We sell crop-protection machines to contractors and growers through about sixty dealers, who also service them. We need a folding four-rotor spraying drone with a 30 litre tank, for fields too wet or steep for a tractor.

1. Payload: 30 litres, 30 kg, filled from above.
2. Mass: 40.4 kg with the battery and an empty tank.
3. Battery: the pack our customers already charge: 51.8 V, 30 Ah, 10 kg, body 128 x 186 x 270 mm, its plug facing down under an overhang on one wide side. Changed without tools in under a minute.
4. Flight: at least 7 minutes of hover with a full tank, leaving a fifth of the charge.
5. Lift: 314 N from each rotor at full throttle, carried safely by the structure.
6. Spray: at least 7 litres a minute in all. The pilot must be able to change droplet size in flight, whatever the flow.
7. Transport: one person folds it without tools to 1.4 m wide, 1.1 m long and 0.9 m high. An arm must not fold in flight, nor drop when released.
8. Landing: three times the laden weight, on level ground.
9. Environment: spray chemicals, dust, strong sun, and a rinse with a hose after each day.
10. Sensing: obstacles ahead and behind, height above the crop, and satellite position good enough to follow adjoining passes.
11. Service: a dealer changes a worn spray head or a damaged arm with hand tools.
12. Volume and cost: 2,000 a year, at no more than €5,000 each for parts and assembly, without the battery.

---

## What the full tank asks for

I size the lift for a 76 kg take-off: 30 kg of liquid and an estimated 46 kg of machine, which is above the mass target. Each rotor then hovers at 76 × 9.81 / 4 = 186 N. Full throttle gives 4 × 314 = 1,256 N against 745 N of weight.

Three cases size the structure:
- **Full throttle:** 314 N at the end of each arm.
- **Landing:** 3 × 745 / 4 = 559 N at each foot.
- **Latches:** lift must never open an arm's lock.

## Choices that set the layout

| Choice | Taken | Alternative | Why it loses |
|---|---|---|---|
| Rotor | 1,220 mm | 900 mm | Hover power rises by 1,220 / 900 = 1.36; about 7.8 minutes becomes 5.7 |
| Folding | sideways, on tilted pins | downward | A 630 mm arm hinged 528 mm above the ground hits it |
| Arm tube | drawn aluminium | carbon, same section | Saves about 0.7 kg over four arms, at a higher price |
| Droplets | spinning discs | pressure nozzles | Nozzle pressure ties droplet size to flow |
| Frame | two cast tubs on extruded rails | welded tubes | Needs separate electronics boxes, and hinge faces machined after welding |

Opposite motors stand 2,025 mm apart. Neighbours are 1,432 mm apart, which leaves roughly 200 mm between the tilted rotor circles.

The tank sits ahead of the centre and the pack 182 mm behind it. Full, they nearly balance: 30 kg × 63 mm against 10 kg × 182 mm. As the tank empties, the rear rotors take a slightly larger share of the load.

## Arms that cross when folded

Both arms of one side fold along the same flank, so flat folding would make them collide. The rear hinge axes lean 5° and those arms rise; the front axes lean 16° and those arms dip. At the side holder, the two tubes lie about 120 mm apart in height. Each snaps into its own clip.

The leaning axes, and a 4° roll of each motor about its arm, also let lift act on the fold. Full lift makes 314 × 0.63 = 198 N m at the hinge.
- **Rear:** 198 × sin 9° = 31 N m, and the motor's reaction of 16 N m, try to fold the arm. A 650 N buffer, 61.5 mm from the pin, preloads the latch with 40 N m.
- **Front:** 198 × sin 12° = 41 N m, less the motor's reaction of 16 N m, presses the arm towards its open stop. That stays below the preload.

The latch hook pulls 77 mm from the hinge pin, so the preload puts 40 / 0.077 = 520 N on it; a rear arm at full throttle adds up to 47 / 0.077 = 610 N. Its seat is undercut by 6°, and a separate spring catch holds the lever's tip.

The hinge bushes are 42 mm apart between centres. If they take the whole moment, each carries 4.7 kN, or 4,700 / (10 × 15) = 31 MPa, against a 140 MPa rating. Friction washers are there to hold a released arm. A front arm's weight makes an estimated 6.7 N m; one disc spring would give 7 N m of friction, too little once water or wear reduces it, so two lie nested under the pin's head and give 14 N m. They leave the pin's shoulder 2.7 mm deep in the lower cheek. If the pin takes the whole moment, 198 / 0.064 = 3.1 kN presses there with 3,100 / (10 × 2.7) = 115 MPa, below A380's yield of about 160 MPa.

The 45 × 1.5 mm tube is ground slightly at its root. At the collar's mouth it sees 314 × 544 / 1,964 = 87 MPa. The 19 mm supply-lead hole sees about 59 MPa, or some 180 MPa at its edge with a notch factor of 3. Both leave room below 7075-T6's yield of about 500 MPa.

## Turning the rotors without gears

| | Needed | Motor gives |
|---|---|---|
| Laden hover, 2,050 rpm | 9.5 N m | 11 N m continuous |
| Full throttle, 2,580 rpm | 16 N m | 16 N m for short periods |

A 120 × 20 mm outrunner drives each rotor directly, which leaves no gearbox to seal or service. At full throttle it takes 117 A. On 51.8 V it can reach (51.8 − 117 × 0.072) × 70 = 3,040 rpm; at 45 V it reaches about 2,560 rpm, or about 309 N, and its torque has no reserve. A slightly faster, stronger motor must be chosen before release.

Two 6002 bearings carry the shaft. Their static rating is about 2.8 kN, against 314 N of lift. The lift passes through the upper bearing into a lip of the stator hub, then into four M5 screws.

At full throttle, each blade pulls outward with about 0.235 kg × 0.256 m × (270 rad/s)² = 4.4 kN. Its bronze bush sees 4,400 / (8 × 10) = 55 MPa. Cost decides on glass-filled nylon blades. They are less stiff than carbon-filled ones, so the sections are deep: 8 mm at the widest chord. I mould them over a core to avoid a thick solid root.

## From tank to droplets

Two 4 litre-a-minute pumps hang under the tank, one for each side. They draw through a strainer that unscrews from below. A two-channel meter measures the flow.

At 8 litres a minute, each disc receives 0.033 kg/s. Throwing it from an 80 mm rim at 12,000 rpm takes 0.0333 × 1,257 × 0.04² = 0.067 N m; the disc motor's 0.07 leaves almost nothing for air drag. At the 7 litres you ask for, the liquid takes 0.059; the drag must be measured before I settle on this motor. Disc speed sets droplet size independently of the pumps. An anti-drip valve stands above each head.

## Processes that suit 2,000 machines

One hinge fork serves all four corners, two of them upside down, so one die makes 8,000 a year.

| Pieces | Material | Process | What it asks of the shape |
|---|---|---|---|
| Tubs, forks, collars, levers, motor housings | A380 | die casting, machined at fits | draft, even walls, ribs |
| Rails | 6063-T6 | extrusion | constant section; webs beside the bolts |
| Arm tubes | 7075-T6 | sawn, root ground | all holes drilled in one jig |
| Landing loops | 6061-T6 | tube bending as T4, then ageing | one plane, equal 55 mm bends |
| Blades, stalks, clamps | PA6-GF30 | injection moulding | draft; cored thick roots |
| Covers, pods | ASA | injection moulding | thin walls; resists sunlight |
| Tank | HDPE | rotomoulding | rounded hollow body, openings cut later |
| Safety catches | 301 spring steel | stamping | flat blank with open bends |

I buy the stators, magnet rings, bearings, pumps, valves, radars, radio and connectors.

## Power, leads and hoses through a moving hinge

Each arm tube carries two AWG8 supply wires, signal pairs and an 8 mm hose. They pass the hinge through a 38 mm opening. Each arm takes 60 A at rated torque and 115 A for seconds. The controllers sit on the arms under finned lids, in the rotor wash.

The pack drops into a guided well and onto a bolted socket with floating contacts; a spring bolt locks it. Radars look forward, backward and down. Two satellite antennas stand on the tail cover.

## Building it and reaching it again

1. Bolt the rails to the tubs, then add forks, landing gear and electronics.
2. Build each arm complete with motor, controller and stalk.
3. Pin the arms, set the buffers and connect the leads.
4. Lower in the tank with its pumps attached.
5. Close the covers, fit the rotors and insert the pack last, so that no motor can start under someone's hands.

A spray head comes off with two screws, one plug and a hose pulled from its barb. A whole arm unplugs in the tail, apart from its hose and, on the front arms, an aerial lead that ends in the nose. Front arms take longer, since their looms run along the rails.

## Check against the brief

The model below misses the mass you ask for and, once the pack sags to 45 V, the lift. Its release waits for your answers on mass and pack current, a faster, stronger motor and FKM tank seals.

| Need | Verdict |
|---|---|
| 1. 30 litres, 30 kg | To be measured: about 16 + 10 + 5 = 31 litres to the brim, but the moulded tank's shrinkage and wall thickness could use up the spare litre unless the mould is cut larger |
| 2. 40.4 kg | Missed: about 46 kg estimated; carbon tubes alone would recover only 0.7 kg. Will you accept 46 kg, which the lift and hover sums already carry, or must 5.6 kg come off at a higher price? |
| 3. Battery | Fits as drawn, with 0.5 mm of play each side; tolerances of pack and mouldings still to be added up, changing time to be tested |
| 4. 7 minutes | To be tested: shafts take 8.2 kW and windings 1.4 kW, so 0.8 × 30 Ah × 51.8 V / 9.6 kW = 7.8 minutes. If controllers, iron losses and electronics add over 1.1 kW, motor or mass must change |
| 5. 314 N per rotor | Missed at 45 V, with about 309 N, until the motor changes. Tube, bushes and bearings have margin; thrust and whole arm to be tested, castings also in fatigue. Can your pack give 4 × 115 = 460 A for seconds? |
| 6. Spray | 8 litres a minute by pump rating; delivery and droplet range to be tested |
| 7. Folding | Size met: about 1.2 × 0.95 × 0.76 m against 1.4 × 1.1 × 0.9 m. Latch strength and release to be tested: if water or wear halves the hinge's friction, 7 N m are left against a front arm's estimated 6.7 N m, so the hinge needs a grippier washer or a damper. Unfolding a front arm takes up to 20.7 / 0.63 = 33 N at the motor |
| 8. Landing | To be tested: without the brace's help, a foot 119 mm out and 139 mm along from its socket, 183 mm in all, puts 559 × 183 / 770 = 133 MPa on the leg tube there, below 6061-T6's yield of about 240 MPa |
| 9. Environment | Missed for oil-based sprays until the tank's EPDM seals, which swell in them, change to FKM. The rest is to be tested: covers are gasketed, but hinge openings and ducts are not tight; I claim no IP number. Folding draws the leads through them, so the power and flight boards are instead coated with resin and their small plugs packed with silicone grease: rinse water on the power board could short the pack. Dust and sun are untested |
| 10. Sensing | Equipment fitted; performance to be tested |
| 11. Service | Met for a spray head; an arm needs only hand tools too, but drawing a front arm's loom out between tank and rail is to be tested |
| 12. Cost | Not costed; aluminium tubes, nylon blades and shared castings serve it, but parts and assembly must be priced against €5,000 |

The blades are the least certain part. Damp nylon twists nose-up under load, so I mould the outer pitch low. The correction is an estimate until a thrust stand confirms it. A blade that breaks can kill, so samples, damp and hot, must also survive a spin test above full-throttle speed before the first flight.

design.py (build123d, millimetres) builds the pieces and their assembly, and ends with product, the parts list, where each made piece names the folder of its shop programs. Its other words: bodies: what moves as one, the first standing still; joins: how the copies of a body hold; joints: a tree, each at 0 in the pose drawn; flexible: thin and springy; stops: copies that meet at the end of a range; followers: pushed along until they touch; springs: their two ends; order: each copy with the way it comes from, and how far; show: about six seconds of the product at work; bends: pressed aside as the other moves; limbs: a latch, tab or flap that bends as part of its piece; carries: the load of its use; yearly: how many are made in a year; spec: the ratings, loads, sizes and flows of such a product; drives: what moves each axis; tools: tool points with their payload; balances: it walks, flies, swims or balances; harnesses: wires and cables with their ends, holds and runs, cut to length. Part 1 of 4:

FILE: design.py
"""Folding four-rotor spraying drone, 30 litres. The tail points to +x, the left side to -y."""

import functools
import math
from collections import defaultdict

from build123d import *


def sin(degrees):
    return math.sin(math.radians(degrees))


def cos(degrees):
    return math.cos(math.radians(degrees))


def tan(degrees):
    return math.tan(math.radians(degrees))


X, Y, Z = Vector(1, 0, 0), Vector(0, 1, 0), Vector(0, 0, 1)
SIDES = (-1, 1)
CUT, KEEP = Mode.SUBTRACT, Mode.INTERSECT

# Skeleton. Arms 1 to 4: rear left, rear right, front right, front left.
DIAGONAL = 2025
ARMS = (1, 2, 3, 4)
CORNERS = ((1, -1), (1, 1), (-1, 1), (-1, -1))
ARM_Z, ARM_YAW, ARM_LENGTH = 528, 52, 630
MOTOR_XY = DIAGONAL / 2 * cos(45)
HINGE_X, HINGE_Y = MOTOR_XY - ARM_LENGTH * cos(ARM_YAW), MOTOR_XY - ARM_LENGTH * sin(ARM_YAW)
MOTOR_TILT = 4
FOLD_ROLL = {1: 5, -1: -16}  # rear arms rise as they fold, front arms dip under them
FOLD = 118
ROTOR_HEADINGS = (22, -78, -30, -27)
FOLDING, STOWED_ASIDE = ((92, 230), (FOLD, 190)), 22  # front arm and its blades: they pass behind the rear stalk and end outside it

# Side rails and bulkheads
RAIL_LENGTH, RAIL_W, RAIL_H, RAIL_WALL = 470, 30, 60, 2.5
FRAME_Z, RIM_Z, SIDE_Y, END_X = 492, 572, 160, 350
RAIL_Y, RAIL_Z = SIDE_Y + RAIL_W / 2, FRAME_Z + RAIL_H / 2
RAIL_WEB = (11, 13.5)  # from and to, off the middle
RAIL_BOLTS = [(x, z) for x in (135, 210) for z in (-17, 17)]
TAIL_X, NOSE_X, TONGUE_X = 111, 226, 120  # where the bulkheads begin
LOBE_X, LOBE_Y, LOBE_WALL, LOBE_FILLET = 244, 202, 6.7, 10  # the lobe leads a hinge's moment to the rail, with 110 MPa at full thrust
TUB_WALL, TUB_FLOOR, BOLTED_WALL = 3.5, 3.5, 4.5
TUB_DRAFT, CORE_DRAFT = 0.8, 1.1
OUTER_STOCK, INNER_STOCK, TUB_CUTTER = 1.5, 0.4, 16
FLOOR_Z, FLOOR_BOSS_Z = FRAME_Z + TUB_FLOOR, FRAME_Z + 10.5
DUCT_Y, LOOM_Z, HOSE_Z = 139, 522, 553  # looms and hoses pass between tank and rails
GROMMET_HOLE, GROMMET_BORE, SEAL_HOLE, SEAL_BORE = 23, 20, 12, 4.4
END_PORT, PUMP_PORT, SENSOR_PORT = (305, 101), (190, 126), (172, 138)  # holes in the floor, one for each cable
WEEP_HOLE = (339, 30)

# Covers: half outline, roof (two points, radius, lean of the sides), screws
COVER_WALL, COVER_EDGE = 2.5, 12
FOAM_T, FOAM_GAP, FOAM_W = 2, 1.4, 4  # closed-cell gaskets: as cut, as squeezed, width
COVER_Z = RIM_Z + FOAM_GAP
COVER_CORNER = (END_X, 137)
TAIL_COVER = [(TAIL_X, 190, 22), (267, LOBE_Y, 30), (*COVER_CORNER, 22)]
NOSE_COVER = [(NOSE_X, 234, 31), (*COVER_CORNER, 22)]
TAIL_ROOF = ((TAIL_X, 656), (END_X, 606), 1500, 5)
NOSE_ROOF = ((NOSE_X, 664), (END_X, 599), 220, 17)
TAIL_COVER_SCREWS = [(x, y * s) for x, y in ((150, 118), (330, 110)) for s in SIDES]
NOSE_COVER_SCREWS = [(x, y * s) for x, y in ((252, 72), (330, 110)) for s in SIDES]
PILLAR_H = 70
TIE_POSTS, TIE_POST_H, TIE_BAR, TIE_BAR_HEADING = [(289.5, 91.5 * s) for s in SIDES], 60, (30, 8, 2), 114  # for the arm looms
PILLAR_Z = COVER_Z - PILLAR_H
GNSS_AT, GNSS_Z = (281, 155), 628

# Hinge: x along the arm from the collar's root, y toward the fold
FORK_LENGTH, FORK_BASE, FORK_HALF_W, FORK_WEB, FORK_HALF_H = 52, 6, 32, 4, 35
FORK_GAP, FORK_CUTTER, KNUCKLE_ROOM, KNUCKLE_Y = 60, 18, 11, 17
STOP_WEB = 7.5
FORK_BOLTS = [(y, z) for y in (-19, 17.5) for z in (-21, 21)]
FORK_CHEEK = [(-70, -32), (-38, -33, 10), (-24, -51, 8), (-4, -51, 8), (6, -34, 10), (40, -17, 8), (40, 15, 8), (12, 48, 12), (-10, 48, 12),
              (-28, 33, 15), (-70, 32)]
CORNER_FACE = HINGE_X * cos(ARM_YAW) + HINGE_Y * sin(ARM_YAW) - FORK_LENGTH
CABLE_BORE = 38
PIN_Y, PIN_D, BUSH_D, BUSH_LENGTH = 35, 10, 12, 15
COLLAR_D, COLLAR_LENGTH, COLLAR_H, COLLAR_FLOOR, STOP_NOSE = 53, 86, 59.7, 5, 19
COLLAR_SCREWS, COLLAR_EAR_Y, COLLAR_EAR_H, SLIT_X, SLIT_W, SLIT_SAW = (62, 77), 30, 9, 62, 2, 63
SLIT_SAW_Y = 20 + SLIT_SAW / 2
LATCH_AT, CATCH_AT, SPRING_PIN_AT = (-14, -41), (40, -44), (6, -38)
LATCH_PIN_D, CATCH_D, CATCH_LENGTH, CATCH_LUG, LATCH_SWING, LATCH_OPEN = 6, 6, 40, 8, 90, 45
CATCH_BOSS, DOWEL_PRESS = 26, 0.03
HOOK, HOOK_UNDERCUT = [(3.4, 7.6), (1.9, 1.5), (1.3, -3.8)], 6  # tip, knee and root as cast, from the catch pin along the pull and across it
BUFFER_Y, BUFFER_SEAT, BUFFER_D, BUFFER_H, BUFFER_STUD = -26.5, -10, 10, 5, 15
BUFFER_SQUEEZE, OPEN_STOP, OVERTRAVEL = 0.7, -0.4, -0.45  # the buffer's 650 N keep the arm on its hook with 40 N m
KNUCKLE_WASHER, DISC_SPRING_H = (PIN_D + 0.2, 20, 1.5), 1.15  # two disc springs lie nested, together 2.3 high under load
KNUCKLE_Z = FORK_GAP / 2 - KNUCKLE_WASHER[2]
COLLAR_PAD_Y, PAD_FLAT_X, LOCK_X, LOCK_POINT, LOCK_LENGTH = -32.5, 52, 57, (3.5, 1.5), 12
SAFETY_SCREWS, SAFETY_T, SAFETY_W, SAFETY_BEND = (69, 80), 0.6, 16, 3
SAFETY_KNEE, SAFETY_FLARE, SAFETY_TAB, SAFETY_OPEN = -63.5, 35, 8, 9
CLIP_AT, CLIP_GROOVE = 2 * FORK_HALF_H + 0.3, (5, 0.75)  # groove for a DIN 6799 clip, size 5
LEVER_BACK, LEVER_WALL, LEVER_HALF_H, LEVER_END, MAGNET_POST = -58, 3, 28, 108, 15
TONGUE, TONGUE_W = 3.2, 8
SAFETY_X, SAFETY_WINDOW = LEVER_END + 0.6, (LEVER_BACK - 0.4, LEVER_BACK + LEVER_WALL + 1, TONGUE_W + 1.2)  # window: from y, to y, width
SPRING_WIRE, SPRING_R, SPRING_TURNS, SPRING_PITCH, SPRING_SLANT = 1.5, 5, 10, 1.7, 14
SPRING_LEGS = {-1: 15.7, 1: 24}
SWITCH_AT, SWITCH_LEAD = (-6, 15), -12  # x and z of the latch switch and its magnet, and its lead from there

# Arm end: x along the arm from the motor's axis, z from the tube's axis
TUBE_D, TUBE_WALL, TUBE_END = 45, 1.5, 38
TUBE_ROOT, TUBE_GROUND = COLLAR_FLOOR - ARM_LENGTH, COLLAR_LENGTH + 1 - ARM_LENGTH
TUBE_SEAT, TUBE_PLAY, LEAD_IN = 44.8, 0.06, 1  # the drawn tube's end is ground to fit the collar
SADDLE_DOWEL, SADDLE_DOWEL_X = (4, 10), -28
SADDLE_DOWEL_Z = TUBE_D / 2 - TUBE_WALL + SADDLE_DOWEL[1]
CLAMP_SCREWS = [(x, y) for x in (-18, 18) for y in (-30, 30)]
CLAMP_WALL, CLAMP_GAP, CLAMP_EAR_Z = 3.5, 1, -15
HUB_Z, HUB_RIM_Z, HUB_D, STATOR_Z = 44, 51, 116, 62
STATOR_D, STATOR_BORE, STATOR_H, STATOR_SLOTS, END_TURNS = 120, 80, 20, 36, 5
RING_D, RING_BORE, RING_H, MAGNETS = 131, 121, 22, 42
SHAFT_D, BEARING_D, BEARING_H, SPACER_H = 15, 32, 9, 14  # bearing 6002-2RS
SPACER_D, SPACER_BORE = 20, SHAFT_D + 0.1  # between the inner rings
BEARING_SEAT, BEARING_SLIDE = BEARING_D - 0.02, BEARING_D + 0.01  # N7 above, H7 below
SPIGOT_H, SPIGOT_BORE, WAVE_H = 1.5, 26, 2
HUB_DRAINS = [*[(24.5 * cos(a), 24.5 * sin(a)) for a in (0, 70, 110, 180, 250, 290)], (0, -48.5), (0, 48.5)]
HUB_FLANGE, FACE_STOCK, SHAFT_PRESS, BEARING_PRESS = 3.5, 0.5, 0.04, 0.01
BEARING_Z = HUB_Z + SPIGOT_H + WAVE_H
LIP_Z, SHAFT_Z = BEARING_Z + 2 * BEARING_H + SPACER_H, BEARING_Z + 0.5
RING_Z = STATOR_Z + (STATOR_H - RING_H) / 2
BELL_D, BELL_Z, BELL_TOP, ROTOR_Z, PILOT_D, PILOT_H = 136, 53, 94, 105, 20, 3.5
PHASE_X, PHASE_WINDOW, BELL_WINDOWS = 48.5, (10, 25), 8
POD_WALL, POD_END, POD_TOP, POD_BOTTOM = 2.2, -148, 51, -37
POD_ROWS = [(-40, 40, 39, 28), (-20, 69, 58, 36), (22, 86, 74, 40), (38, 88, 75, 40), (54, 74, 68, 34)]  # z, nose, half width, neck
POD_SCREWS = [(-118, 31), (70, 24)]
HOSE_PORT_X, LAMP_X, LAMP_TOP = 50, -122, -32
LEAD_HOLES = [(LAMP_X, 12), (-2, 12)]  # under the tube, for lamp and atomiser
ESC_X, ESC_LENGTH, ESC_W, ESC_Z, ESC_TOP = -220, 140, 76, 26, 43
ESC_SCREWS = [(x, y) for x in (-56, 56) for y in (-28, 28)]
ESC_BOARD, ESC_BOARD_Z, BOARD_T, BOARD_CORNER = (128, 67), 29, 1.6, 4
ESC_PORTS = {"supply": (-45, 19), "bus": (-26, 11), "phases": (28, 23), "aux": (47, 12)}  # x from the housing's middle, hole
FET_PAD, FET_TOP, PAD_T, PAD_GAP = (-8, 20, 23), 33, 1.5, 1.2  # from x, to x, half width
PORT_LIP_Z, PORT_GASKET = 20.5, (116, 30, 4.2)
TROUGH, TROUGH_Z, CAN_Y, CAN_PITCH, CANS = (-51, 51, 21.3, 34.6), 12, 27.5, 11.2, 9  # two rows of capacitors hang beside the tube
FIN_ROWS, FIN_H = range(-18, 19, 6), 4
AERIAL_X, CLAMP_PLATE_Z, CLAMP_FOOT, CLAMP_LENGTH = -23, -26, -41, 126
AERIAL_STUD, CLAMP_RIB_Z = 16, -35
BUMPER, BUMPER_CORNER = (30, 40, 8), 4
STALK_LEAN, STALK_D, STALK_TOP, SOCKET_WAIST, SOCKET_MOUTH, STALK_BOLT_Z = 6, 25, -36, -33, -56, -47
STALK_NECK, STALK_SHOULDER, STALK_END, ATOMISER_D, STALK_WALL = -145, -192, -240, 48, 2.5
VALVE_X, VALVE_Z, VALVE_SCREWS = 40, -143, [(19, -131), (19, -145)]
FEED_Z, DISC_Z, DISC_D, DISC_VANES, ATOMISER_SCREW_Y = -245, -274, 80, 24, 9.5
CAP_SCREW_Z, SKIRT_Z, FEED_FACE, FEED_CORE = STALK_END + 6, -265, 27, (4.9, 15)
HOSE_TIE_X, HOSE_TIE_Z, SPOUT_X = 52, -70, 14
BAND_Z, BAND_D, BAND_H = -98, 29, 4
VALVE_TOP, FEED_TOP, ATOMISER_TOP = VALVE_Z + 23, VALVE_Z - 18, STALK_END + 30
STALK_VENTS = (-8, 0, 8)  # the downwash cools the sealed motor through them
FEED_HOSE = (12, 8, 70)  # outside, bore, length

# Rotor: z from the underside of the hub
ROTOR_D, BLADE_PIVOT, HUB_CIRCLE = 1220, 52, 38
PLATE_T, PLATE_W, ROOT_T, ROOT_D, WASHER_T, BLADE_PIN_D = 4, 48, 10.5, 36, 1, 8
BLADE_SHOULDER = 20  # the pin's shoulder ends inside the lower plate, so its nut sets the friction
HUB_GAP = ROOT_T + 2 * WASHER_T
HUB_SCREWS = [(HUB_CIRCLE / 2 * cos(a), HUB_CIRCLE / 2 * sin(a)) for a in range(45, 360, 90)]
BLADE_SWING, BLADE_EDGE, ROOT_PARTING, SPACER_BOSS = (-109, 124), 1, 0.2, 12
BLADE_BUSH_D, BLADE_BUSH_H, GRIND_STOCK = 12, 10, 0.3
CORE_CHORD, CORE_SKIN, CORE_SLEEVE, CORE_REACH = (0.14, 0.3, 0.46, 0.62), 2.7, 19, 300  # the blade's first shot
CORE_PIPS, CORE_PIP_D = range(72, CORE_REACH, 72), 3
BLADE_ROWS = [  # span, leading edge, trailing edge, pitch at rest, thickness, rise; deep sections keep glass-filled nylon from twisting
    (8.5, 15, -15, 0, 9.6, 0), (32, 18, -22, 4, 9.2, 0), (58, 24, -43, 16, 8.6, 0), (92, 30, -62, 21, 8, 1), (140, 30, -61, 19, 7.6, 2),
    (220, 27, -54, 16, 7, 5), (305, 23, -45, 12, 6.2, 9), (390, 18, -37, 9.5, 5.2, 15), (465, 13, -30, 7.5, 4, 21),
    (520, 6, -24, 6, 2.8, 27), (ROTOR_D / 2 - BLADE_PIVOT, -6, -21, 5, 2, 32)]

# Landing gear
LEG_D, LEG_WALL, LEG_BEND = 25, 2, 55
LEG_TOP, LEG_FOOT = Vector(273, 167, FRAME_Z), Vector(412, 286, LEG_D / 2)
SKID_HEEL_X, SKID_STEP_X, SKID_STEP_Z = 258, 160, 126
LEG_UP = (LEG_TOP - LEG_FOOT).normalized()
LEG_SPLAY = LEG_UP.get_angle(Z)
LEG_HEADING = math.degrees(math.atan2(-LEG_UP.Y, -LEG_UP.X))
LEG_SEAT, LEG_BOLT, SOCKET_LENGTH, SOCKET_FLANGE, SOCKET_FLAT, SOCKET_PLAY = 12, 34, 52, 6, 16, 0.2
SOCKET_FACE = Rot(0, LEG_SPLAY, 0)
SOCKET_SCREWS, SOCKET_HALF_W = [(-7, -25), (-7, 25), (-36, 0)], 32
BRACE_D, BRACE_WALL, BRACE_Z = 14, 1.5, 220
BRACE_AT = LEG_FOOT + LEG_UP * ((BRACE_Z - LEG_FOOT.Z) / LEG_UP.Z)
BRACE_LENGTH = round(2 * BRACE_AT.Y) - 30
TEE_ANGLE = LEG_UP.get_angle(-Y)
TEE_SCREWS, TEE_GAP, TEE_REACH, TEE_BOSSES = [(23, 13), (17, -13)], 0.4, 44, {1: 5, -1: 12}
TEE_LEG = Vector(cos(TEE_ANGLE), sin(TEE_ANGLE))

# Tank
TANK_WALL, TANK_EDGE = 3.5, 10
SHOULDER, SHOULDER_Z, EAVES_Z, TANK_TOP = (-222, 108, 198), 578, 666, 724  # from x, to x, half width
WAIST, SUMP_Z = (-184, 46, 135), 275
SUMP_X = (WAIST[0] + WAIST[1]) / 2
TANK_SEATS = [(x, RAIL_Y * s) for x in (-172, 48) for s in SIDES]
TANK_BOSS_H, SEAT_LENGTH, FILLER_TILT = 14, 60, 12
SEAT_H = SHOULDER_Z - TANK_BOSS_H - FRAME_Z - RAIL_H
FILLER = Pos(30, 80, 714) * Rot(0, FILLER_TILT, 0)
FILLER_BORE, NECK_D, NECK_H, NECK_FLANGE, NECK_PITCH, NECK_THREAD = 88, 96, 30, 5, 3, 20
CAP_D, CAP_MOUTH, CROWN_T, CAP_RELIEF = 132, 11, 3.5, (96.6, 7)  # relief: diameter, width
PLATE_BOSSES = [(SUMP_X + x, y) for x in (-50, 50) for y in (-32, 32)]
SHEET_T, PUMP_PLATE_Z, METER_X = 2.5, SUMP_Z - TANK_BOSS_H, 60
PUMP_X, PUMP_Y, PUMP_SCREWS = -62, 82, [(-30, -18), (30, 18)]
METER_Z, METER_PORT_Y, METER_SCREW_Y, OUTLET_D = 345, 30, 14, 25
PUMP_AXIS, PUMP_PORT_X, PUMP_PORT_Z, METER_PORT_X, METER_PORT_Z = -31, 60, 14, 12, 34
OUTLET_X, OUTLET_Y, OUTLET_Z = 34, 8, PUMP_PLATE_Z - SHEET_T + PUMP_AXIS - PUMP_PORT_Z
BOWL_Z, BOWL_THREAD, BOWL_SEAL = OUTLET_Z - SUMP_Z - 19, (34, 2, 10), (34, 2)  # the strainer's cap: diameter, pitch, length
TEE_ARM, TEE_LUG = 20, HOSE_Z - RAIL_Z - 17
TEE_X, HOLDER_X, HOLDER_BOLT_X, HOLDER_FLANGE = 72, -2, 18, 4.4
HOLDER_CLIPS = {1: (46, 12.5, 40.6), -1: (47.2, 17, 42)}  # rear and front: bore, flare, mouth; they reach out to where the tubes fold
HOLDER_HALF_W, HOLDER_WALL, JAW_WALL, JAW_ROOT, JAW_OPEN = 10, 3.5, 5.2, 10, {1: 4, -1: 3.5}
LEVEL_X, LEVEL_Z, RECESS = -44, 326, 4
GASKET_D, GASKET_BORE, GASKET_T, VENT_D, CAP_LOBES = 95.6, 84, 2, 12, 12
CROWN_Z = NECK_H + 0.8 * GASKET_T
METER_TAB_W, METER_TAB_H = 48, 102

# Battery, boards and sensors
BATTERY_X, BATTERY_T, BATTERY_W, BATTERY_Z, BATTERY_TOP = 182, 128, 186, 350, 620
PACK_PLAY, PACK_LEAD, PACK_LIFT, WELL_WALL = 0.5, 4, 320, 2.5
WELL_BACK, WELL_SIDE = BATTERY_X + BATTERY_T / 2 + PACK_PLAY, BATTERY_W / 2 + PACK_PLAY
BIN_WALL, BIN_FLANGE = 3, 4
BIN_SCREWS = [(BATTERY_X + x, y) for x in (-52, 28) for y in (-110, 110)]
BOARD_Z, POWER_X, POWER_BOARD, FLIGHT_X, FLIGHT_BOARD = 509, 301, (82, 170), 286, (70, 120)
POWER_T = 2.4  # four planes of 6 oz copper
POWER_SCREWS = [(x, y) for x in (-35, 35) for y in (-79, 79)]
FLIGHT_SCREWS = [(x, y) for x in (-29, 29) for y in (-54, 54)]
SOCKET_X, SOCKET_TOP, SOCKET_HEAD, SOCKET_BODY, SOCKET_FOOT = 274, 592, (16, 50), (26, 60), (26, 82, 4)
SOCKET_BOLTS, DAMPER_H = [(SOCKET_X - POWER_X + x, y) for x in (-8, 8) for y in (-36, 36)], 8
PLUG_Z, PLUG_TOP, PLUG_END, PLUG_HALF_W = COVER_Z + COVER_WALL + 1, BATTERY_TOP - 4, SOCKET_X + 15, 33  # the pack's overhang
POLE, POLE_Y = (3, 16), 11.5  # the pack's two blades, between the socket's sprung contacts
CASE_X, CASE_Z, CASE_LENGTH, CASE_FLANGE, BOLT_TRAVEL = PLUG_END + 5, PLUG_TOP - 1.7, 32, 2, 9  # the pack's latch
CASE_SCREWS = [(CASE_X + 9, 14.5 * s) for s in SIDES]
RADIO_SIZE, RADIO_Z, RADIO_SCREWS = (38, 60, 16), 519, [(0, -22), (0, 22)]
VOLTS, ARM_AMPS, PEAK_AMPS, PHASE_AMPS = 51.8, 60, 115, 66  # an arm's supply at rated and at peak torque; a phase lead at rated torque
JACK_PITCH, JACK_PIN, JACK_D, JACK_H, POWER_PLUG_H = 14, 6, 12, 8, 16
SUPPLY_HOLES, PHASE_HOLES = (4.3, [(ESC_PORTS["supply"][0], y) for y in (4, -4)]), (4.3, [(ESC_PORTS["phases"][0], y) for y in (-6.6, 0, 6.6)])
BATTERY_HOLES = (3.6, [(SOCKET_X - POWER_X + x, s * y) for s in (1, -1) for x in (0, -5.8, 5.8) for y in (17, 11.2, 22.8)])
SENSOR_BUS, RADIO_LEAD = "GND CAN2H CAN2L", "VRADIO GND TX RX VIDEO1 RETURN1 VIDEO2 RETURN2"
TRUNKS = {1: "VNOSE GND CAN2H CAN2L PWM1 PWM2 PWM3 PWM4", 2: "VFLIGHT GND CAN1H CAN1L VIDEO1 RETURN1 LATCH1 LATCH2"}  # left and right
POWER_JACKS = {k: [(14 * sx - 1 + s * JACK_PITCH / 2, 49 * sy) for s in SIDES] for k, (sx, sy) in zip(ARMS, CORNERS)}  # plus and minus
POWER_SOCKETS = {  # reference, place on the board, nets
    **{f"bus {k}": (f"J2{k}", 15 * sx - 2, 60.5 * sy, f"CAN1H CAN1L PWM{k} GND") for k, (sx, sy) in zip(ARMS, CORNERS)},
    **{f"pump {k}": (f"J3{k}", -20, 79 * s, f"VPUMP{k} {SENSOR_BUS}") for k, s in enumerate(SIDES, 1)},
    **{f"latch {k}": (f"J4{k}", 22, 79 * s, f"VLATCH{k} GND LATCH{k}") for k, s in enumerate(SIDES, 1)},
    **{f"GNSS {k}": (f"J5{k}", 31, 64 * s, f"VGNSS{k} {SENSOR_BUS}") for k, s in enumerate(SIDES, 1)},
    **{f"trunk {k}": (f"J6{k}", -25, 69 * s, TRUNKS[k]) for k, s in enumerate(SIDES, 1)},
    "flow meter": ("J3", -5, 79, f"VFLOW {SENSOR_BUS}"), "level": ("J4", -5, -79, f"VLEVEL {SENSOR_BUS}"),
    "radar": ("J5", 5, 70, f"VRADAR {SENSOR_BUS}"), "camera": ("J6", 5, -70, "VCAMERA GND VIDEO1 RETURN1")}
FLIGHT_SOCKETS = {
    **{f"trunk {k}": (f"J{k}", 10, 34 * s, TRUNKS[k]) for k, s in enumerate(SIDES, 1)},
    "radar": ("J3", -15, 53, f"VRADAR {SENSOR_BUS}"), "terrain": ("J4", -15, -53, f"VTERRAIN {SENSOR_BUS}"),
    "latch 3": ("J5", 2, 53, "VLATCH3 GND LATCH3"), "latch 4": ("J6", 2, -53, "VLATCH4 GND LATCH4"),
    "camera": ("J7", 20, -4, "VCAMERA GND VIDEO2 RETURN2"), "radio": ("J8", 14, 20, RADIO_LEAD)}
RADAR_X, RADAR_Z, RADAR_SIZE = 256, 386, (24, 156, 82)
RADAR_SCREWS, BRACKET_SCREWS = [(-55, 0), (55, 0)], [(288, -55), (288, 55)]
BRACKET_LEGS, BRACKET_W = (38, -130), 140
CAMERA_SCREWS, CAMERA_Z, NOSE_CAMERA_Z = [(302, -12), (302, 12)], 457, 553
TERRAIN_SCREWS = [(x, y) for x in (-16, 16) for y in (-45, 45)]

# Tie mounts: the piece that each sticks on, its place, the way that face looks, and the way the lead runs
TIE_MOUNT = (16, 4.8)
TIE_MOUNTS = {
    **{("trunk, tail", s): ("Tail bulkhead-1", (188, 108 * s, FLOOR_Z), Z, -X) for s in SIDES},
    **{("loom", s): ("Tail bulkhead-1", (195, 96.85 * s, 528), Vector(0, s * cos(CORE_DRAFT), sin(CORE_DRAFT)), -X) for s in SIDES},
    **{("hose", s): (f"Side rail-{k}", (-60, SIDE_Y * s, 541), Y * -s, -X) for k, s in enumerate(SIDES, 1)},
    **{(lead, s): ("Battery bin-1", (x, 97.73 * s, 420), Vector(0, s * cos(1), -sin(1)), Z) for lead, x in (("pump", 172), ("sensor", 148)) for s in SIDES},
    **{("aerial", s): ("Nose bulkhead-1", (-345.68, 72 * s, 530), Vector(cos(CORE_DRAFT), 0, sin(CORE_DRAFT)), Y * s) for s in SIDES},
    **{("trunk, nose", s): ("Nose bulkhead-1", (-229.95, 85 * s, 549), Vector(-cos(CORE_DRAFT), 0, sin(CORE_DRAFT)), Y * -s) for s in SIDES}}

# Standard screws: pitch, head diameter, key, nut across flats, nut's hexagon and whole height
METRIC = {3: (0.5, 5.5, 2.5, 5.5, 2.4, 4), 4: (0.7, 7, 3, 7, 3.2, 5), 5: (0.8, 8.5, 4, 8, 4.7, 6.2), 6: (1, 10, 5, 10, 5.2, 7),
          8: (1.25, 13, 6, 13, 6.8, 9.2)}
STEEL_WASHER, THIN_NUT = 1.6, (10, 3.2)  # M6


# ---------------------------------------------------------------- sketches and features


def rect(x0, x1, y0, y1):
    return [(x0, y0), (x1, y0), (x1, y1), (x0, y1)]


def centred(length, width, x=0, y=0):
    return rect(x - length / 2, x + length / 2, y - width / 2, y + width / 2)


def both_sides(half):
    """The corners of one side, then their mirror images across y = 0."""
    return [*half, *[(p[0], -p[1], *p[2:]) for p in reversed(half) if p[1]]]


def outline(corners, radius=0, inset=0, plane=Plane.XY):
    """A sketch through corners (x, y) or (x, y, radius), rounded, with each side moved inward by inset."""
    points = [Vector(p[0], p[1]) for p in corners]
    hand = math.copysign(1, sum(a.cross(b).Z for a, b in zip(points, points[1:] + points[:1])))
    turns = []
    for k, (corner, point) in enumerate(zip(corners, points)):
        before, after = (point - points[k - 1]).normalized(), (points[(k + 1) % len(points)] - point).normalized()
        point += Z.cross(before + after) * (hand * inset / (1 + before.dot(after)))
        r = corner[2] if len(corner) > 2 else radius
        if r:
            r = max(r - inset * hand * math.copysign(1, before.cross(after).Z), 0.3)
            half = before.get_angle(after) / 2
            turns.append((point - before * r * tan(half), point + (after - before).normalized() * (r / cos(half) - r), point + after * r * tan(half)))
        else:
            turns.append((point,))
    edges = []
    for last, turn in zip(turns[-1:] + turns, turns):
        edges.append(Edge.make_line(last[-1], turn[0]))
        if len(turn) == 3:
            edges.append(Edge.make_three_point_arc(*turn))
    return plane * Face(Wire(edges))


def pad(corners, z0, z1, draft=0, radius=0, inset=0, plane=Plane.XY, mode=Mode.ADD):
    """Extrudes an outline from z0 to z1; draft narrows it on the way."""
    foot = outline(corners, radius, inset, plane.offset(z0))
    if draft:
        loft([foot, outline(corners, radius, inset + abs(z1 - z0) * tan(draft), plane.offset(z1))], ruled=True, mode=mode)
    else:
        extrude(foot, z1 - z0, dir=plane.z_dir, mode=mode)


def boss(at, along, d, length, draft=0, mode=Mode.ADD):
    """A round boss from a point; draft narrows it on the way."""
    plane = Plane(at, z_dir=along)
    add(Solid.make_cone(d / 2, d / 2 - length * tan(draft), length, plane) if draft else Solid.make_cylinder(d / 2, length, plane), mode=mode)


def bore(at, along, d, depth, draft=0):
    boss(at, along, d, depth, draft, CUT)


def turned(profile, mode=Mode.ADD):
    """Revolves corners (radius, z) about z."""
    revolve(outline(profile, plane=Plane.XZ), Axis.Z, mode=mode)


def hole(at, along, d, depth, **more):
    """A drilled hole, as the drill jig takes it."""
    return {"at": tuple(at), "along": tuple(along), "d": d, "depth": depth, **more}


def tapped(at, along, thread, length):
    pitch = METRIC[thread][0]
    return hole(at, along, round(thread - pitch, 1), length + 2 * pitch, tap=thread, tap_depth=length)


def reamed(at, along, d, depth):
    return hole(at, along, round(d - 0.2, 1), depth, ream=d)


def drill(holes):
    """Cuts drilled, reamed and tapped holes, each with its drill's point."""
    cutters = []
    for h in holes:
        r = h.get("ream", h["d"]) / 2
        thread = [(h["tap"] / 2, 0), (h["tap"] / 2, h["tap_depth"]), (r, h["tap_depth"])] if "tap" in h else [(r, 0)]
        section = outline([(0, 0), *thread, (r, h["depth"]), (0, h["depth"] + r / tan(59))], plane=Plane.XZ)
        cutters.append(Plane(h["at"], z_dir=h["along"]) * Solid.revolve(section, 360, Axis.Z))
    add(cutters, mode=CUT)


def spot(place, x=0, y=0, z=0):
    """Where a point of a placed piece lies."""
    return (place * Pos(x, y, z)).position


def heading(place, way):
    """Where a direction of a placed piece points."""
    return spot(place, *way) - place.position


def seat(at, up):
    """The place of a screw, nut or bush whose axis points up."""
    return Plane(at, z_dir=up).location


# ---------------------------------------------------------------- frames of the limbs


def arm_frame(sx, sy):
    return Pos(sx * HINGE_X, sy * HINGE_Y, ARM_Z) * Rot(0, 0, sy * (90 - sx * (90 - ARM_YAW)))


def hinge_frame(sx, sy):
    """The same hinge serves all corners: two of them lie upside down."""
    return arm_frame(sx, sy) * Rot(FOLD_ROLL[sx] if sx == sy else 180 - FOLD_ROLL[sx], 0, 0)


def motor_frame(sx, sy):
    return arm_frame(sx, sy) * Pos(ARM_LENGTH, 0, 0) * Rot(-sx * sy * MOTOR_TILT, 0, 0)


def flange_frame(sx, sy):
    """Under the frame at a leg's top, x the way it splays."""
    return Pos(sx * LEG_TOP.X, sy * LEG_TOP.Y, FRAME_Z) * Rot(0, 0, sy * (90 - sx * (90 - LEG_HEADING)))


def leg_frame(sx, sy):
    return flange_frame(sx, sy) * Rot(0, -LEG_SPLAY, 0)


def tee_frame(sx, sy):
    inward, up = Y * -sy, Vector(sx * LEG_UP.X, sy * LEG_UP.Y, LEG_UP.Z)
    return Plane((sx * BRACE_AT.X, sy * BRACE_AT.Y, BRACE_Z), inward, inward.cross(up)).location


def folded_arm_at(x, sx, fold=FOLD):
    """The middle of a folded right tube, where it passes x."""
    folded = hinge_frame(sx, 1) * Pos(0, PIN_Y) * Rot(0, 0, fold) * Pos(0, -PIN_Y)
    way = heading(folded, X)
    return folded.position + way * ((x - folded.position.X) / way.X)


def clip_plane(sx):
    """Across one of the arm holder's clips, x the way its tube leaves."""
    home = folded_arm_at(HOLDER_X, sx)
    return Plane(home - Vector(HOLDER_X, SIDE_Y + RAIL_W, RAIL_Z), folded_arm_at(HOLDER_X, sx, FOLD - 2) - home, X)


def tie_bar_frame(side):
    return Pos(*TIE_POSTS[side > 0], PILLAR_Z + TIE_POST_H) * Rot(0, 0, side * TIE_BAR_HEADING)


def pump_frame(side):
    return Pos(PUMP_X, side * PUMP_Y, PUMP_PLATE_Z - SHEET_T)


STALK = Rot(0, STALK_LEAN, 0)
SWITCH = Pos(-FORK_LENGTH, -FORK_HALF_W) * Rot(0, 0, 1) * Pos(FORK_LENGTH + SWITCH_AT[0], 0, SWITCH_AT[1]) * Rot(90, 0, 0)
LEVEL = Pos(LEVEL_X, -WAIST[2], SHOULDER_Z) * Rot(91, 0, 0) * Pos(0, LEVEL_Z - SHOULDER_Z, -RECESS)
TERRAIN = Pos(-BRACE_AT.X, 0, BRACE_Z)
NOSE_CAMERA = Pos(END_X, 0, RIM_Z) * Rot(0, 90 + TUB_DRAFT, 0) * Pos(RIM_Z - NOSE_CAMERA_Z, 0)
RADIO = Pos(END_X - TUB_WALL, 0, RIM_Z) * Rot(0, CORE_DRAFT - 90, 0) * Pos(RADIO_Z - RIM_Z, 0)
POWER = Pos(POWER_X, 0, BOARD_Z)
FLIGHT = Pos(-FLIGHT_X, 0, BOARD_Z - 2 + DAMPER_H)


# ---------------------------------------------------------------- frame


def rail_section():
    """Outline and the three cells of the extrusion; a web beside each row of bolts bears their pull."""
    cell, top, (low, high) = RAIL_W / 2 - RAIL_WALL, RAIL_H / 2 - RAIL_WALL, RAIL_WEB
    return outline(centred(RAIL_W, RAIL_H), 3), [outline(rect(-cell, cell, *span), 1) for span in ((-top, -high), (-low, low), (high, top))]


def side_rail_holes():
    across = [(s * x, z, 6.6) for x, z in RAIL_BOLTS for s in SIDES] + [(HOLDER_X + s * HOLDER_BOLT_X, -17, 5.5) for s in SIDES] + [(TEE_X, 17, 4.5)]
    return [*[hole((x, RAIL_W / 2, z), -Y, d, RAIL_W + 4) for x, z, d in across],
            *[hole((x, 0, RAIL_H / 2), -Z, 6.6, RAIL_H + 4) for x, y in TANK_SEATS if y > 0]]


def make_side_rail():
    outside, cells = rail_section()
    with BuildPart() as rail:
        extrude(Plane.YZ * outside, RAIL_LENGTH / 2, both=True)
        for cell in cells:
            extrude(Plane.YZ * cell, RAIL_LENGTH / 2, both=True, mode=CUT)
        drill(side_rail_holes())
    return rail.part


def on_corner(out, x=None, y=None):
    """A point of the slanted corner face, moved outward by out."""
    reach = CORNER_FACE + out
    return ((reach - y * sin(ARM_YAW)) / cos(ARM_YAW), y) if x is None else (x, (reach - x * cos(ARM_YAW)) / sin(ARM_YAW))


def bulkhead_passes(nose):
    """Centre lines of the cutter that takes the draft off both sides of each bolted wall; the wall lies on its right."""
    r, passes = TUB_CUTTER / 2, []
    inner_y, start = SIDE_Y - BOLTED_WALL - r, TAIL_X - r - 2
    for s in SIDES:
        corner = lambda x, y: tuple(spot(arm_frame(1, s), x - FORK_LENGTH, y * s))[:2]
        lines = [((start, s * (SIDE_Y + r)), (RAIL_LENGTH / 2 + 0.5, s * (SIDE_Y + r))),
                 ((NOSE_X - r - 1, s * inner_y), (start if nose else TAIL_X + 17, s * inner_y)),
                 (corner(r, 52), corner(r, -84)),
                 (corner(-BOLTED_WALL - r, -31), corner(-BOLTED_WALL - r, 31))]
        passes += [line[::s] for line in lines]
    return passes


def floor_screws(nose):
    """Tapped bosses of a bulkhead's floor for what hangs under it: x, y, thread."""
    legs = [(*tuple(spot(flange_frame(1, s), *p))[:2], 5) for s in SIDES for p in SOCKET_SCREWS]
    hung = [] if nose else [*[(*p, 5) for p in BIN_SCREWS], *[(*p, 4) for p in CAMERA_SCREWS]]
    return [*legs, *[(*p, 4) for p in BRACKET_SCREWS], *hung]


def board_posts(nose):
    """x, y and top of the posts under a board; the flight board stands on 8 mm dampers."""
    return [(FLIGHT_X + x, y, BOARD_Z - 2) for x, y in FLIGHT_SCREWS] if nose else [(POWER_X + x, y, BOARD_Z) for x, y in POWER_SCREWS]


def pillars(nose):
    return NOSE_COVER_SCREWS if nose else TAIL_COVER_SCREWS + TIE_POSTS


def socket_posts(nose):
    """The battery socket is bolted through the board onto these, so that its pins carry no load."""
    return [] if nose else [(POWER_X + x, y, BOARD_Z) for x, y in SOCKET_BOLTS]


def floor_ports(nose):
    return [(x, s * y) for x, y in ([END_PORT] if nose else [END_PORT, PUMP_PORT, SENSOR_PORT]) for s in SIDES]


def bulkhead_holes(nose):
    holes = [hole((*p, FRAME_Z), Z, SEAL_HOLE, 5) for p in floor_ports(nose)] + [hole((*WEEP_HOLE, FRAME_Z), Z, 3, 5)]
    holes += [tapped(p, -Z, 4, 9) for p in socket_posts(nose)]
    holes += [tapped((x, y, FRAME_Z), Z, thread, 12) for x, y, thread in floor_screws(nose)]
    holes += [tapped(p, -Z, 3, 8) for p in board_posts(nose)]
    holes += [tapped((*p, PILLAR_Z), -Z, 4, 13) for p in pillars(nose)]
    for s in SIDES:
        hinge = Rot(0, 0, 180) * hinge_frame(-1, -s) if nose else hinge_frame(1, s)
        holes += [hole((x, s * SIDE_Y, RAIL_Z + z), Y * -s, 6.6, 9) for x, z in RAIL_BOLTS]
        holes += [hole(spot(hinge, -FORK_LENGTH, y, z), heading(hinge, -X), 6.6, 9) for y, z in FORK_BOLTS]
        holes.append(hole(spot(hinge, -FORK_LENGTH), heading(hinge, -X), CABLE_BORE, 7))
        holes += [hole((NOSE_X if nose else TAIL_X, s * DUCT_Y, z), X, GROMMET_HOLE, 7) for z in (LOOM_Z, HOSE_Z)]
    if nose:
        holes += [hole((END_X, 0, NOSE_CAMERA_Z), -X, 16.5, 7), *[hole(spot(RADIO, *p, -5), heading(RADIO, Z), 3.4, 7) for p in RADIO_SCREWS]]
    return holes


def bulkhead(nose, cast):
    """An open die-cast tub that joins the rails and carries two hinges, two legs and a board."""
    start, side = NOSE_X if nose else TAIL_X, SIDE_Y + OUTER_STOCK
    thick = BOLTED_WALL + INNER_STOCK
    outside = [(start, side, 0 if nose else 4), (LOBE_X, side, 7), (LOBE_X, LOBE_Y, LOBE_FILLET), on_corner(OUTER_STOCK, y=LOBE_Y), on_corner(OUTER_STOCK, x=END_X)]
    knee = side - LOBE_WALL - 0.5
    by_rail = [(start + TUB_WALL, knee)] if nose else [(start + TUB_WALL, SIDE_Y - thick), (NOSE_X - 7, SIDE_Y - thick), (NOSE_X + 6, knee)]
    room = [*by_rail, (LOBE_X + LOBE_WALL, knee, 13), (LOBE_X + LOBE_WALL, LOBE_Y - LOBE_WALL, LOBE_FILLET), on_corner(-thick, y=LOBE_Y - LOBE_WALL),
            on_corner(-thick, x=END_X - TUB_WALL)]
    with BuildPart() as tub:
        if nose:
            tongue = SIDE_Y - BOLTED_WALL - OUTER_STOCK
            outside[:1] = [(start, tongue, 1), (TONGUE_X, tongue, 2), (TONGUE_X, side, 2)]
        pad(both_sides(outside), RIM_Z, FRAME_Z, TUB_DRAFT, 6)
        pad(both_sides(room), RIM_Z, FLOOR_Z, CORE_DRAFT, 3, mode=CUT)
        if not nose:
            well = centred(BATTERY_T + 2 * PACK_PLAY, 2 * WELL_SIDE, BATTERY_X)
            pad([(x, y) if x > BATTERY_X else (start + 5, y, 0) for x, y in well], RIM_Z, FLOOR_Z, -CORE_DRAFT, 7, inset=-WELL_WALL)
            pad(well, RIM_Z, FRAME_Z, -CORE_DRAFT, 7, mode=CUT)
        for x, y, thread in floor_screws(nose):
            boss((x, y, FLOOR_Z), Z, 2 * thread + 1, FLOOR_BOSS_Z - FLOOR_Z, 4)
            bore((x, y, FRAME_Z), Z, thread - 1, 2 * thread - 1, 2)
        for x, y, top in board_posts(nose):
            boss((x, y, top), -Z, 7, top - FLOOR_Z, -3)
        for x, y, top in socket_posts(nose) + [(*p, PILLAR_Z) for p in pillars(nose)]:
            boss((x, y, top), -Z, 8, top - FLOOR_Z, -3)
        if not cast:
            for a, b in bulkhead_passes(nose):
                with BuildSketch(Plane.XY.offset(RIM_Z)):
                    SlotCenterPoint((Vector(a) + Vector(b)) / 2, b, TUB_CUTTER)
                extrude(amount=pass_floor(a, b) - RIM_Z, mode=CUT)
            drill(bulkhead_holes(nose))
    return tub.part


def pass_floor(a, b):
    """The cutter stops just over the floor inside the tub, and runs through outside it."""
    x, y = (a[0] + b[0]) / 2, abs(a[1] + b[1]) / 2
    inside = x * cos(ARM_YAW) + y * sin(ARM_YAW) < CORNER_FACE if x > LOBE_X else y < SIDE_Y and min(a[0], b[0]) > TAIL_X
    return FLOOR_Z + 0.5 if inside else FRAME_Z - 0.5


def make_tail_bulkhead(cast=False):
    return bulkhead(False, cast)


def make_nose_bulkhead(cast=False):
    return bulkhead(True, cast)


def dome(half, roof, inset):
    """A cover's body, or with inset the room inside it: leaning sides under an arched roof."""
    (x0, z0), (x1, z1), radius, lean = roof
    chord = Vector(x1 - x0, 0, z1 - z0)
    centre = Vector(x0, -300, z0) + chord / 2 + Y.cross(chord).normalized() * math.sqrt(radius**2 - chord.length**2 / 4)
    above = [(x, y, max(r, 100 * tan(lean) + COVER_EDGE + 2)) for x, y, r in half]
    sections = [outline(both_sides(plan), inset=inset + h * tan(lean), plane=Plane.XY.offset(COVER_Z + h)) for plan, h in ((half, 0), (above, 100))]
    with BuildPart() as body:
        loft(sections, ruled=True)
        boss(centre, Y, 2 * (radius - inset), 600, mode=KEEP)
        fillet([e for e in body.edges() if e.bounding_box().min.Z > COVER_Z + 1], COVER_EDGE - inset)
    return body.part


def battery_notch():
    back, wide = WELL_BACK + 0.2, WELL_SIDE + 0.2
    return both_sides([(TAIL_X - 20, wide, 0), (back, wide, 7), (back, PLUG_HALF_W + 3, 8), (PLUG_END + 3, PLUG_HALF_W + 3, 6)])


def cover_gasket_outlines(nose):
    """Outside and openings of the foam gasket on a tub's rim; the tail's also seals round the battery socket."""
    start = NOSE_X if nose else TAIL_X
    rim = lambda w: [(start + w, SIDE_Y - w), (LOBE_X + w, SIDE_Y - w, 7 + w), (LOBE_X + w, LOBE_Y - w, 2 if w else LOBE_FILLET), on_corner(-w, y=LOBE_Y - w),
                     on_corner(-w, x=END_X - w)]
    well = lambda w: [(WELL_BACK + w, WELL_SIDE + w, 7 + w), (start + w, WELL_SIDE + w)]
    if nose:
        return [both_sides(rim(w)) for w in (0, FOAM_W)]
    seat = [(SOCKET_X + SOCKET_BODY[0] / 2, SOCKET_BODY[1] / 2), (WELL_BACK + FOAM_W, SOCKET_BODY[1] / 2)]
    return [both_sides(well(0) + rim(0)), both_sides(seat + well(FOAM_W) + rim(FOAM_W)), centred(*SOCKET_HEAD, SOCKET_X)]


def foam_gasket(outlines, z):
    """Drawn as cut, into what squeezes it."""
    with BuildPart() as gasket:
        for k, corners in enumerate(outlines):
            pad(corners, z, z + FOAM_T, radius=1, mode=CUT if k else Mode.ADD)
    return gasket.part


def make_tail_gasket():
    return foam_gasket(cover_gasket_outlines(False), RIM_Z)


def make_nose_gasket():
    return foam_gasket(cover_gasket_outlines(True), RIM_Z)


def cover(half, roof, screws, tail):
    """Its edge stands on the tub's gasket all round; where it overhangs the rails, an inner wall does."""
    skin, top, floor = dome(half, roof, 0), COVER_Z + 100, COVER_Z + COVER_WALL
    latch_seat = rect(PLUG_END, END_X, -22, 22)
    with BuildPart() as walls:
        for s in SIDES:
            over_rail = rect(0, LOBE_X + 1, s * (SIDE_Y - 1), s * 250)
            pad(over_rail, COVER_Z, top, -0.55, 8, inset=-2)
            pad(over_rail, COVER_Z, top, 0.55, 8, mode=CUT)
    with BuildPart() as room:
        add(dome(half, roof, COVER_WALL))
        add(walls.part, mode=CUT)
        for x, y in screws:
            bore((x, y, COVER_Z), Z, 13, 110, -1)
        if tail:
            pad(battery_notch(), COVER_Z, top, -2, inset=-COVER_WALL, mode=CUT)
            pad(rect(PLUG_END, CASE_X + CASE_LENGTH + 4, -24.5, 24.5), CASE_Z - 4, top, -5, mode=CUT)
            for s in SIDES:
                boss((GNSS_AT[0], s * GNSS_AT[1], GNSS_Z - COVER_WALL), -Z, 21, 25, -4)
    with BuildPart() as hood:
        add(skin)
        if tail:
            pad(battery_notch(), COVER_Z, top, -2, mode=CUT)
            pad(rect(WELL_BACK + 0.5, PLUG_END + 4, -PLUG_HALF_W - 12, PLUG_HALF_W + 12), COVER_Z, floor)
            pad(centred(*SOCKET_HEAD, SOCKET_X), COVER_Z, floor, -2, 3, inset=-0.6, mode=CUT)
            pad(latch_seat, CASE_Z, top, -5, mode=CUT)
            for x, y in CASE_SCREWS:
                bore((x, y, CASE_Z), -Z, 4.5, 5)
            for s in SIDES:
                boss((GNSS_AT[0], s * GNSS_AT[1], GNSS_Z), -Z, 26, 25, -4)
                bore((GNSS_AT[0], s * GNSS_AT[1], GNSS_Z), -Z, 10.5, COVER_WALL + 1)
        add(room.part, mode=CUT)
        for x, y in screws:
            bore((x, y, floor), Z, 9, 110, -1)
            bore((x, y, COVER_Z), Z, 4.5, COVER_WALL)
    return hood.part


def make_tail_cover():
    return cover(TAIL_COVER, TAIL_ROOF, TAIL_COVER_SCREWS, True)


def make_nose_cover():
    return cover(NOSE_COVER, NOSE_ROOF, NOSE_COVER_SCREWS, False)


def arm_holder_holes():
    return [hole((s * HOLDER_BOLT_X, HOLDER_FLANGE, -17), -Y, 5.5, 9) for s in SIDES]


def make_arm_holder(cast=False):
    """A ribbed beam, y out from the rail's face. Each folded tube snaps into a clip of its own, whose two jaws give 2.3 mm and let go at about 55 N."""
    (_, y, z), (_, v, w) = (clip_plane(sx).from_local_coords((-d / 2 - JAW_WALL + 1, 0)) for sx, (d, *_) in HOLDER_CLIPS.items())
    front, neck = v - 9, JAW_ROOT - 1
    beam = [(2, -26), (front - 28, -18, 18), (front - 17, w - neck, 8), (v + 3, w - neck), (v + 3, w + neck), (front, w + neck, 4),
            (front, z - neck, 4), (y + 3, z - neck), (y + 3, z + neck), (front - 14, z + neck, 20), (2, 26)]
    with BuildPart() as pockets:
        for s in SIDES:
            pad([(1, -26), *beam[1:-1], (1, 26)], HOLDER_HALF_W * s, HOLDER_WALL / 2 * s, 1.5, inset=HOLDER_WALL, plane=Plane.YZ)
        for s in SIDES:
            for rib in (centred(3, 120, 36), centred(3, 90, front - 26, 20), centred(52, 3, front, -14), centred(60, 3, front, -52)):
                pad(rib, 0, 11 * s, 1.5, plane=Plane.YZ, mode=CUT)
    with BuildPart() as flange:
        pad([(-27, 0), (27, 0), (27, HOLDER_FLANGE - 0.15), (0, HOLDER_FLANGE + 0.12), (-27, HOLDER_FLANGE - 0.15)], -30, 30)
        pad(both_sides([(-26, 27.5, 4), (0, 28), (26, 27.5, 4)]), 0, -6, plane=Plane.XZ, mode=KEEP)
    with BuildPart() as holder:
        for s in SIDES:
            pad(beam, 0, HOLDER_HALF_W * s, 1.5, plane=Plane.YZ)
        add(pockets.part, mode=CUT)
        for sx, (d, flare, mouth) in HOLDER_CLIPS.items():
            clip, lip = clip_plane(sx), mouth / 2
            for s in SIDES:
                boss(clip.origin, X * s, d + 2 * JAW_WALL, HOLDER_HALF_W, 1.5)
                pad(both_sides([(9, lip + 3), (22, lip + 10.5, 1.5)]), 0, HOLDER_HALF_W * s, 1.5, plane=clip)
            for s in SIDES:
                bore(clip.origin, X * s, d, 11, -flare)
                pad(both_sides([(0, lip), (14, lip, 4), (32, lip + 10)]), 0, 11 * s, -flare, plane=clip, mode=CUT)
        add(flange.part)
        if not cast:
            drill(arm_holder_holes())
    return holder.part

def make_tank_seat():
    with BuildPart() as block:
        pad(centred(SEAT_LENGTH, RAIL_W - 2), 0, SEAT_H, 8, 6)
        pad(centred(SEAT_LENGTH, RAIL_W - 2), 0, SEAT_H - 3, 8, 6, inset=3, mode=CUT)
        boss((0, 0, SEAT_H - 3), -Z, 14, SEAT_H - 3, 1)
        bore((0, 0, 0), Z, 7, SEAT_H, 1)
    return block.part


def make_battery_bin():
    """Hangs under the tail bulkhead's well and narrows to hold the pack's foot; x from the battery's middle."""
    inside = centred(BATTERY_T + 2 * PACK_PLAY, 2 * WELL_SIDE)
    with BuildPart() as tray:
        pad(inside, BATTERY_Z - BIN_WALL, FRAME_Z, -1, 7, inset=BIN_WALL * (tan(1) - 1))
        pad(centred(BATTERY_T + 14, 234), FRAME_Z, FRAME_Z - BIN_FLANGE, 1, 10)
        pad(inside, BATTERY_Z, FRAME_Z, -1, 7, mode=CUT)
        pad(centred(70, 110), BATTERY_Z - BIN_WALL, BATTERY_Z, 2, 12, mode=CUT)
        for x, y in BIN_SCREWS:
            bore((x - BATTERY_X, y, FRAME_Z - BIN_FLANGE), Z, 5.7, BIN_FLANGE, 1)
    return tray.part


def bent_sheet(corner, leg_x, leg_z, half_width):
    """A right-angle bend of one thickness radius. corner: the outside corner (x, z); the legs run from it, signed."""
    (x, z), dx, dz = corner, math.copysign(SHEET_T, leg_x), math.copysign(SHEET_T, leg_z)
    section = [(x, z, 2 * SHEET_T), (x + leg_x, z), (x + leg_x, z + dz), (x + dx, z + dz, SHEET_T), (x + dx, z + leg_z), (x, z + leg_z)]
    pad(section, -half_width, half_width, plane=Plane.XZ)


def make_radar_bracket():
    with BuildPart() as bracket:
        bent_sheet((RADAR_X, FRAME_Z), *BRACKET_LEGS, BRACKET_W / 2)
        for x, y in BRACKET_SCREWS:
            bore((x, y, FRAME_Z), -Z, 4.5, SHEET_T)
        for y, z in RADAR_SCREWS:
            bore((RADAR_X, y, RADAR_Z + z), X, 4.5, SHEET_T)
    return bracket.part


# ---------------------------------------------------------------- landing gear


def loop_corners():
    """Corners of the right loop's centre line, from the rear socket to the front one."""
    step_y = LEG_FOOT.Y + (SKID_STEP_Z - LEG_FOOT.Z) * LEG_UP.Y / LEG_UP.Z
    rear = [LEG_TOP - LEG_UP * LEG_SEAT, LEG_FOOT, Vector(SKID_HEEL_X, LEG_FOOT.Y, LEG_FOOT.Z), Vector(SKID_STEP_X, step_y, SKID_STEP_Z)]
    return rear + [Vector(-p.X, p.Y, p.Z) for p in reversed(rear)]


def landing_loop_holes():
    return [hole(spot(leg_frame(s, 1), 0, LEG_D / 2, -LEG_BOLT), heading(leg_frame(s, 1), -Y), 5.3, LEG_D + 4) for s in SIDES]


def make_landing_loop():
    corners = loop_corners()
    with BuildPart() as loop:
        with BuildLine() as path:
            FilletPolyline(*corners, radius=LEG_BEND)
        with BuildSketch(Plane(corners[0], z_dir=LEG_UP)):
            Circle(LEG_D / 2)
            Circle(LEG_D / 2 - LEG_WALL, mode=CUT)
        sweep(path=path.wire())
        drill(landing_loop_holes())
    return loop.part


def leg_socket_holes():
    return [hole((0, SOCKET_FLAT + 1, -LEG_BOLT), -Y, 5.3, 36),
            *[hole(spot(SOCKET_FACE, *p), heading(SOCKET_FACE, -Z), 5.5, SOCKET_FLANGE + 1) for p in SOCKET_SCREWS]]


def make_leg_socket(cast=False):
    """z up the leg; the flange slants by the leg's splay, and two flats take the cross bolt."""
    top = Plane(SOCKET_FACE)
    flange = both_sides([(-43, 5, 6), (-12, SOCKET_HALF_W, 7), (5, SOCKET_HALF_W, 6), (19.5, 11, 10)])
    with BuildPart() as socket:
        pad(rect(-34, -14, -2.6, 2.6), 20, -44, 1)
        slope_off((-15, 0, -44), (-cos(16), 0, -sin(16)), 0)
        pad(centred(33, 2 * SOCKET_FLAT), -SOCKET_LENGTH, 10, -1, 14.5, 0.4)
        split(bisect_by=top, keep=Keep.BOTTOM)
        loft([outline(flange, plane=top), Pos(0, 0, -SOCKET_FLANGE / cos(LEG_SPLAY)) * outline(flange, inset=0.15, plane=top)], ruled=True)
        bore((0, 0, -SOCKET_LENGTH), Z, LEG_D - 0.4, SOCKET_LENGTH + 10, CORE_DRAFT)
        if not cast:
            bore((0, 0, -LEG_SEAT), -Z, LEG_D + SOCKET_PLAY, SOCKET_LENGTH)
            drill(leg_socket_holes())
    return socket.part


def make_cross_brace():
    with BuildPart() as brace:
        with BuildSketch(Plane.XZ):
            Circle(BRACE_D / 2)
            Circle(BRACE_D / 2 - BRACE_WALL, mode=CUT)
        extrude(amount=BRACE_LENGTH / 2, both=True)
    return brace.part


def tee_body(s):
    """What bounds one half of the tee."""
    by_leg = lambda a, b: tuple(TEE_LEG * a + TEE_LEG.cross(Z) * b)[:2]
    plan = [by_leg(22, -15.6), by_leg(-22, -15.6), by_leg(-22, 20), (TEE_REACH, -11), (TEE_REACH, 11), by_leg(22, 25)]
    with BuildPart() as body:
        pad(plan, TEE_GAP * s, 20 * s, 1.5, 3)
    return body.part


def tee_half(s, hole_d):
    """Half of the clamp between leg and brace, on side s of its slit; x along the brace."""
    bounds = tee_body(s)
    with BuildPart() as half:
        boss(TEE_LEG * -30, TEE_LEG, LEG_D + 6, 60)
        boss((0, 0, 0), X, BRACE_D + 6, 50)
        pad(centred(120, 120), 0, 3.4 * s)
        for x, y in TEE_SCREWS:
            boss((x, y, 0), Z * s, 8.5, TEE_BOSSES[s], 1)
        add(bounds, mode=KEEP)
        bore(TEE_LEG * -30, TEE_LEG, LEG_D, 60)
        bore((0, 0, 0), X, BRACE_D, 50)
        for x, y in TEE_SCREWS:
            bore((x, y, 0), Z * s, hole_d, TEE_BOSSES[s], 0.6)
    return half.part


def make_tee_cap():
    return tee_half(1, 3.9)


def make_tee_base():
    return tee_half(-1, 2.9)


# ---------------------------------------------------------------- hinge


def fork_gap():
    """The wedge between the cheeks, as cast (x, z)."""
    wide = FORK_GAP / 2 - 0.3
    return both_sides([(-FORK_LENGTH, wide - (40 + FORK_LENGTH) * tan(1)), (100, wide + 60 * tan(1))])


def hinge_fork_holes():
    return [reamed((0, PIN_Y, FORK_HALF_H), -Z, PIN_D, 76), *[hole((*LATCH_AT, s * FORK_HALF_H), Z * -s, LATCH_PIN_D + 0.1, 9) for s in SIDES],
            *[hole((-FORK_LENGTH, y, z), X, 6.6, FORK_BASE + 3) for y, z in FORK_BOLTS],
            hole((SWITCH_AT[0] + SWITCH_LEAD, -FORK_HALF_W, SWITCH_AT[1]), Y, 6, 9),
            tapped((BUFFER_SEAT, BUFFER_Y, 0), -X, 6, BUFFER_STUD)]


def make_hinge_fork(cast=False):
    """Two ribbed cheeks on a box. One web carries the buffer and is the open stop behind it, the other is the folded stop."""
    with BuildPart() as fork:
        for s in SIDES:
            pad(FORK_CHEEK, 27 * s, FORK_HALF_H * s, 2)
            for y, end in ((-24, 8), (-8, 34), (8, 34), (21, 24)):
                pad(rect(-70, end, y - 2, y + 2), FORK_HALF_H * s, (FORK_HALF_H + 3) * s, 8, 1.5)
        pad(fork_gap(), -60, 60, plane=Plane.XZ, mode=CUT)
        split(bisect_by=Plane.YZ.offset(-FORK_LENGTH))
        with BuildPart() as box:
            pad(centred(2 * FORK_HALF_W, 80), -FORK_LENGTH, 0.5, 1, plane=Plane.YZ)
            pad(rect(FORK_WEB + 1 - FORK_HALF_W, FORK_HALF_W - STOP_WEB, -40, 40), 0.5, FORK_BASE - FORK_LENGTH, 1.4, plane=Plane.YZ, mode=CUT)
            pad(fork_gap(), -60, 60, plane=Plane.XZ, mode=KEEP)
            pad(rect(0.5 - KNUCKLE_ROOM, 5, KNUCKLE_Y, 40), -40, 40, mode=CUT)
            pad(centred(14, 16, BUFFER_Y), BUFFER_SEAT, 1, -2, plane=Plane.YZ, mode=CUT)
            boss((BUFFER_SEAT, BUFFER_Y, 0), -X, 12, FORK_LENGTH + BUFFER_SEAT, -1)
            bore((BUFFER_SEAT, BUFFER_Y, 0), -X, 4.8, BUFFER_STUD, 1.5)
            bore((-FORK_LENGTH, BUFFER_Y, 0), X, 7, 20, 2)
            bore((FORK_BASE - FORK_LENGTH, 0, 0), -X, CABLE_BORE + 1, FORK_BASE, 4.5)
        if not cast:
            pad(rect(OPEN_STOP, 50, -60, 60), -FORK_GAP / 2, FORK_GAP / 2, mode=CUT)
            pad(rect(KNUCKLE_Y, 70, -FORK_GAP / 2, FORK_GAP / 2), 0, -KNUCKLE_ROOM, radius=FORK_CUTTER / 2, plane=Plane.YZ, mode=CUT)
            drill(hinge_fork_holes())
    return fork.part
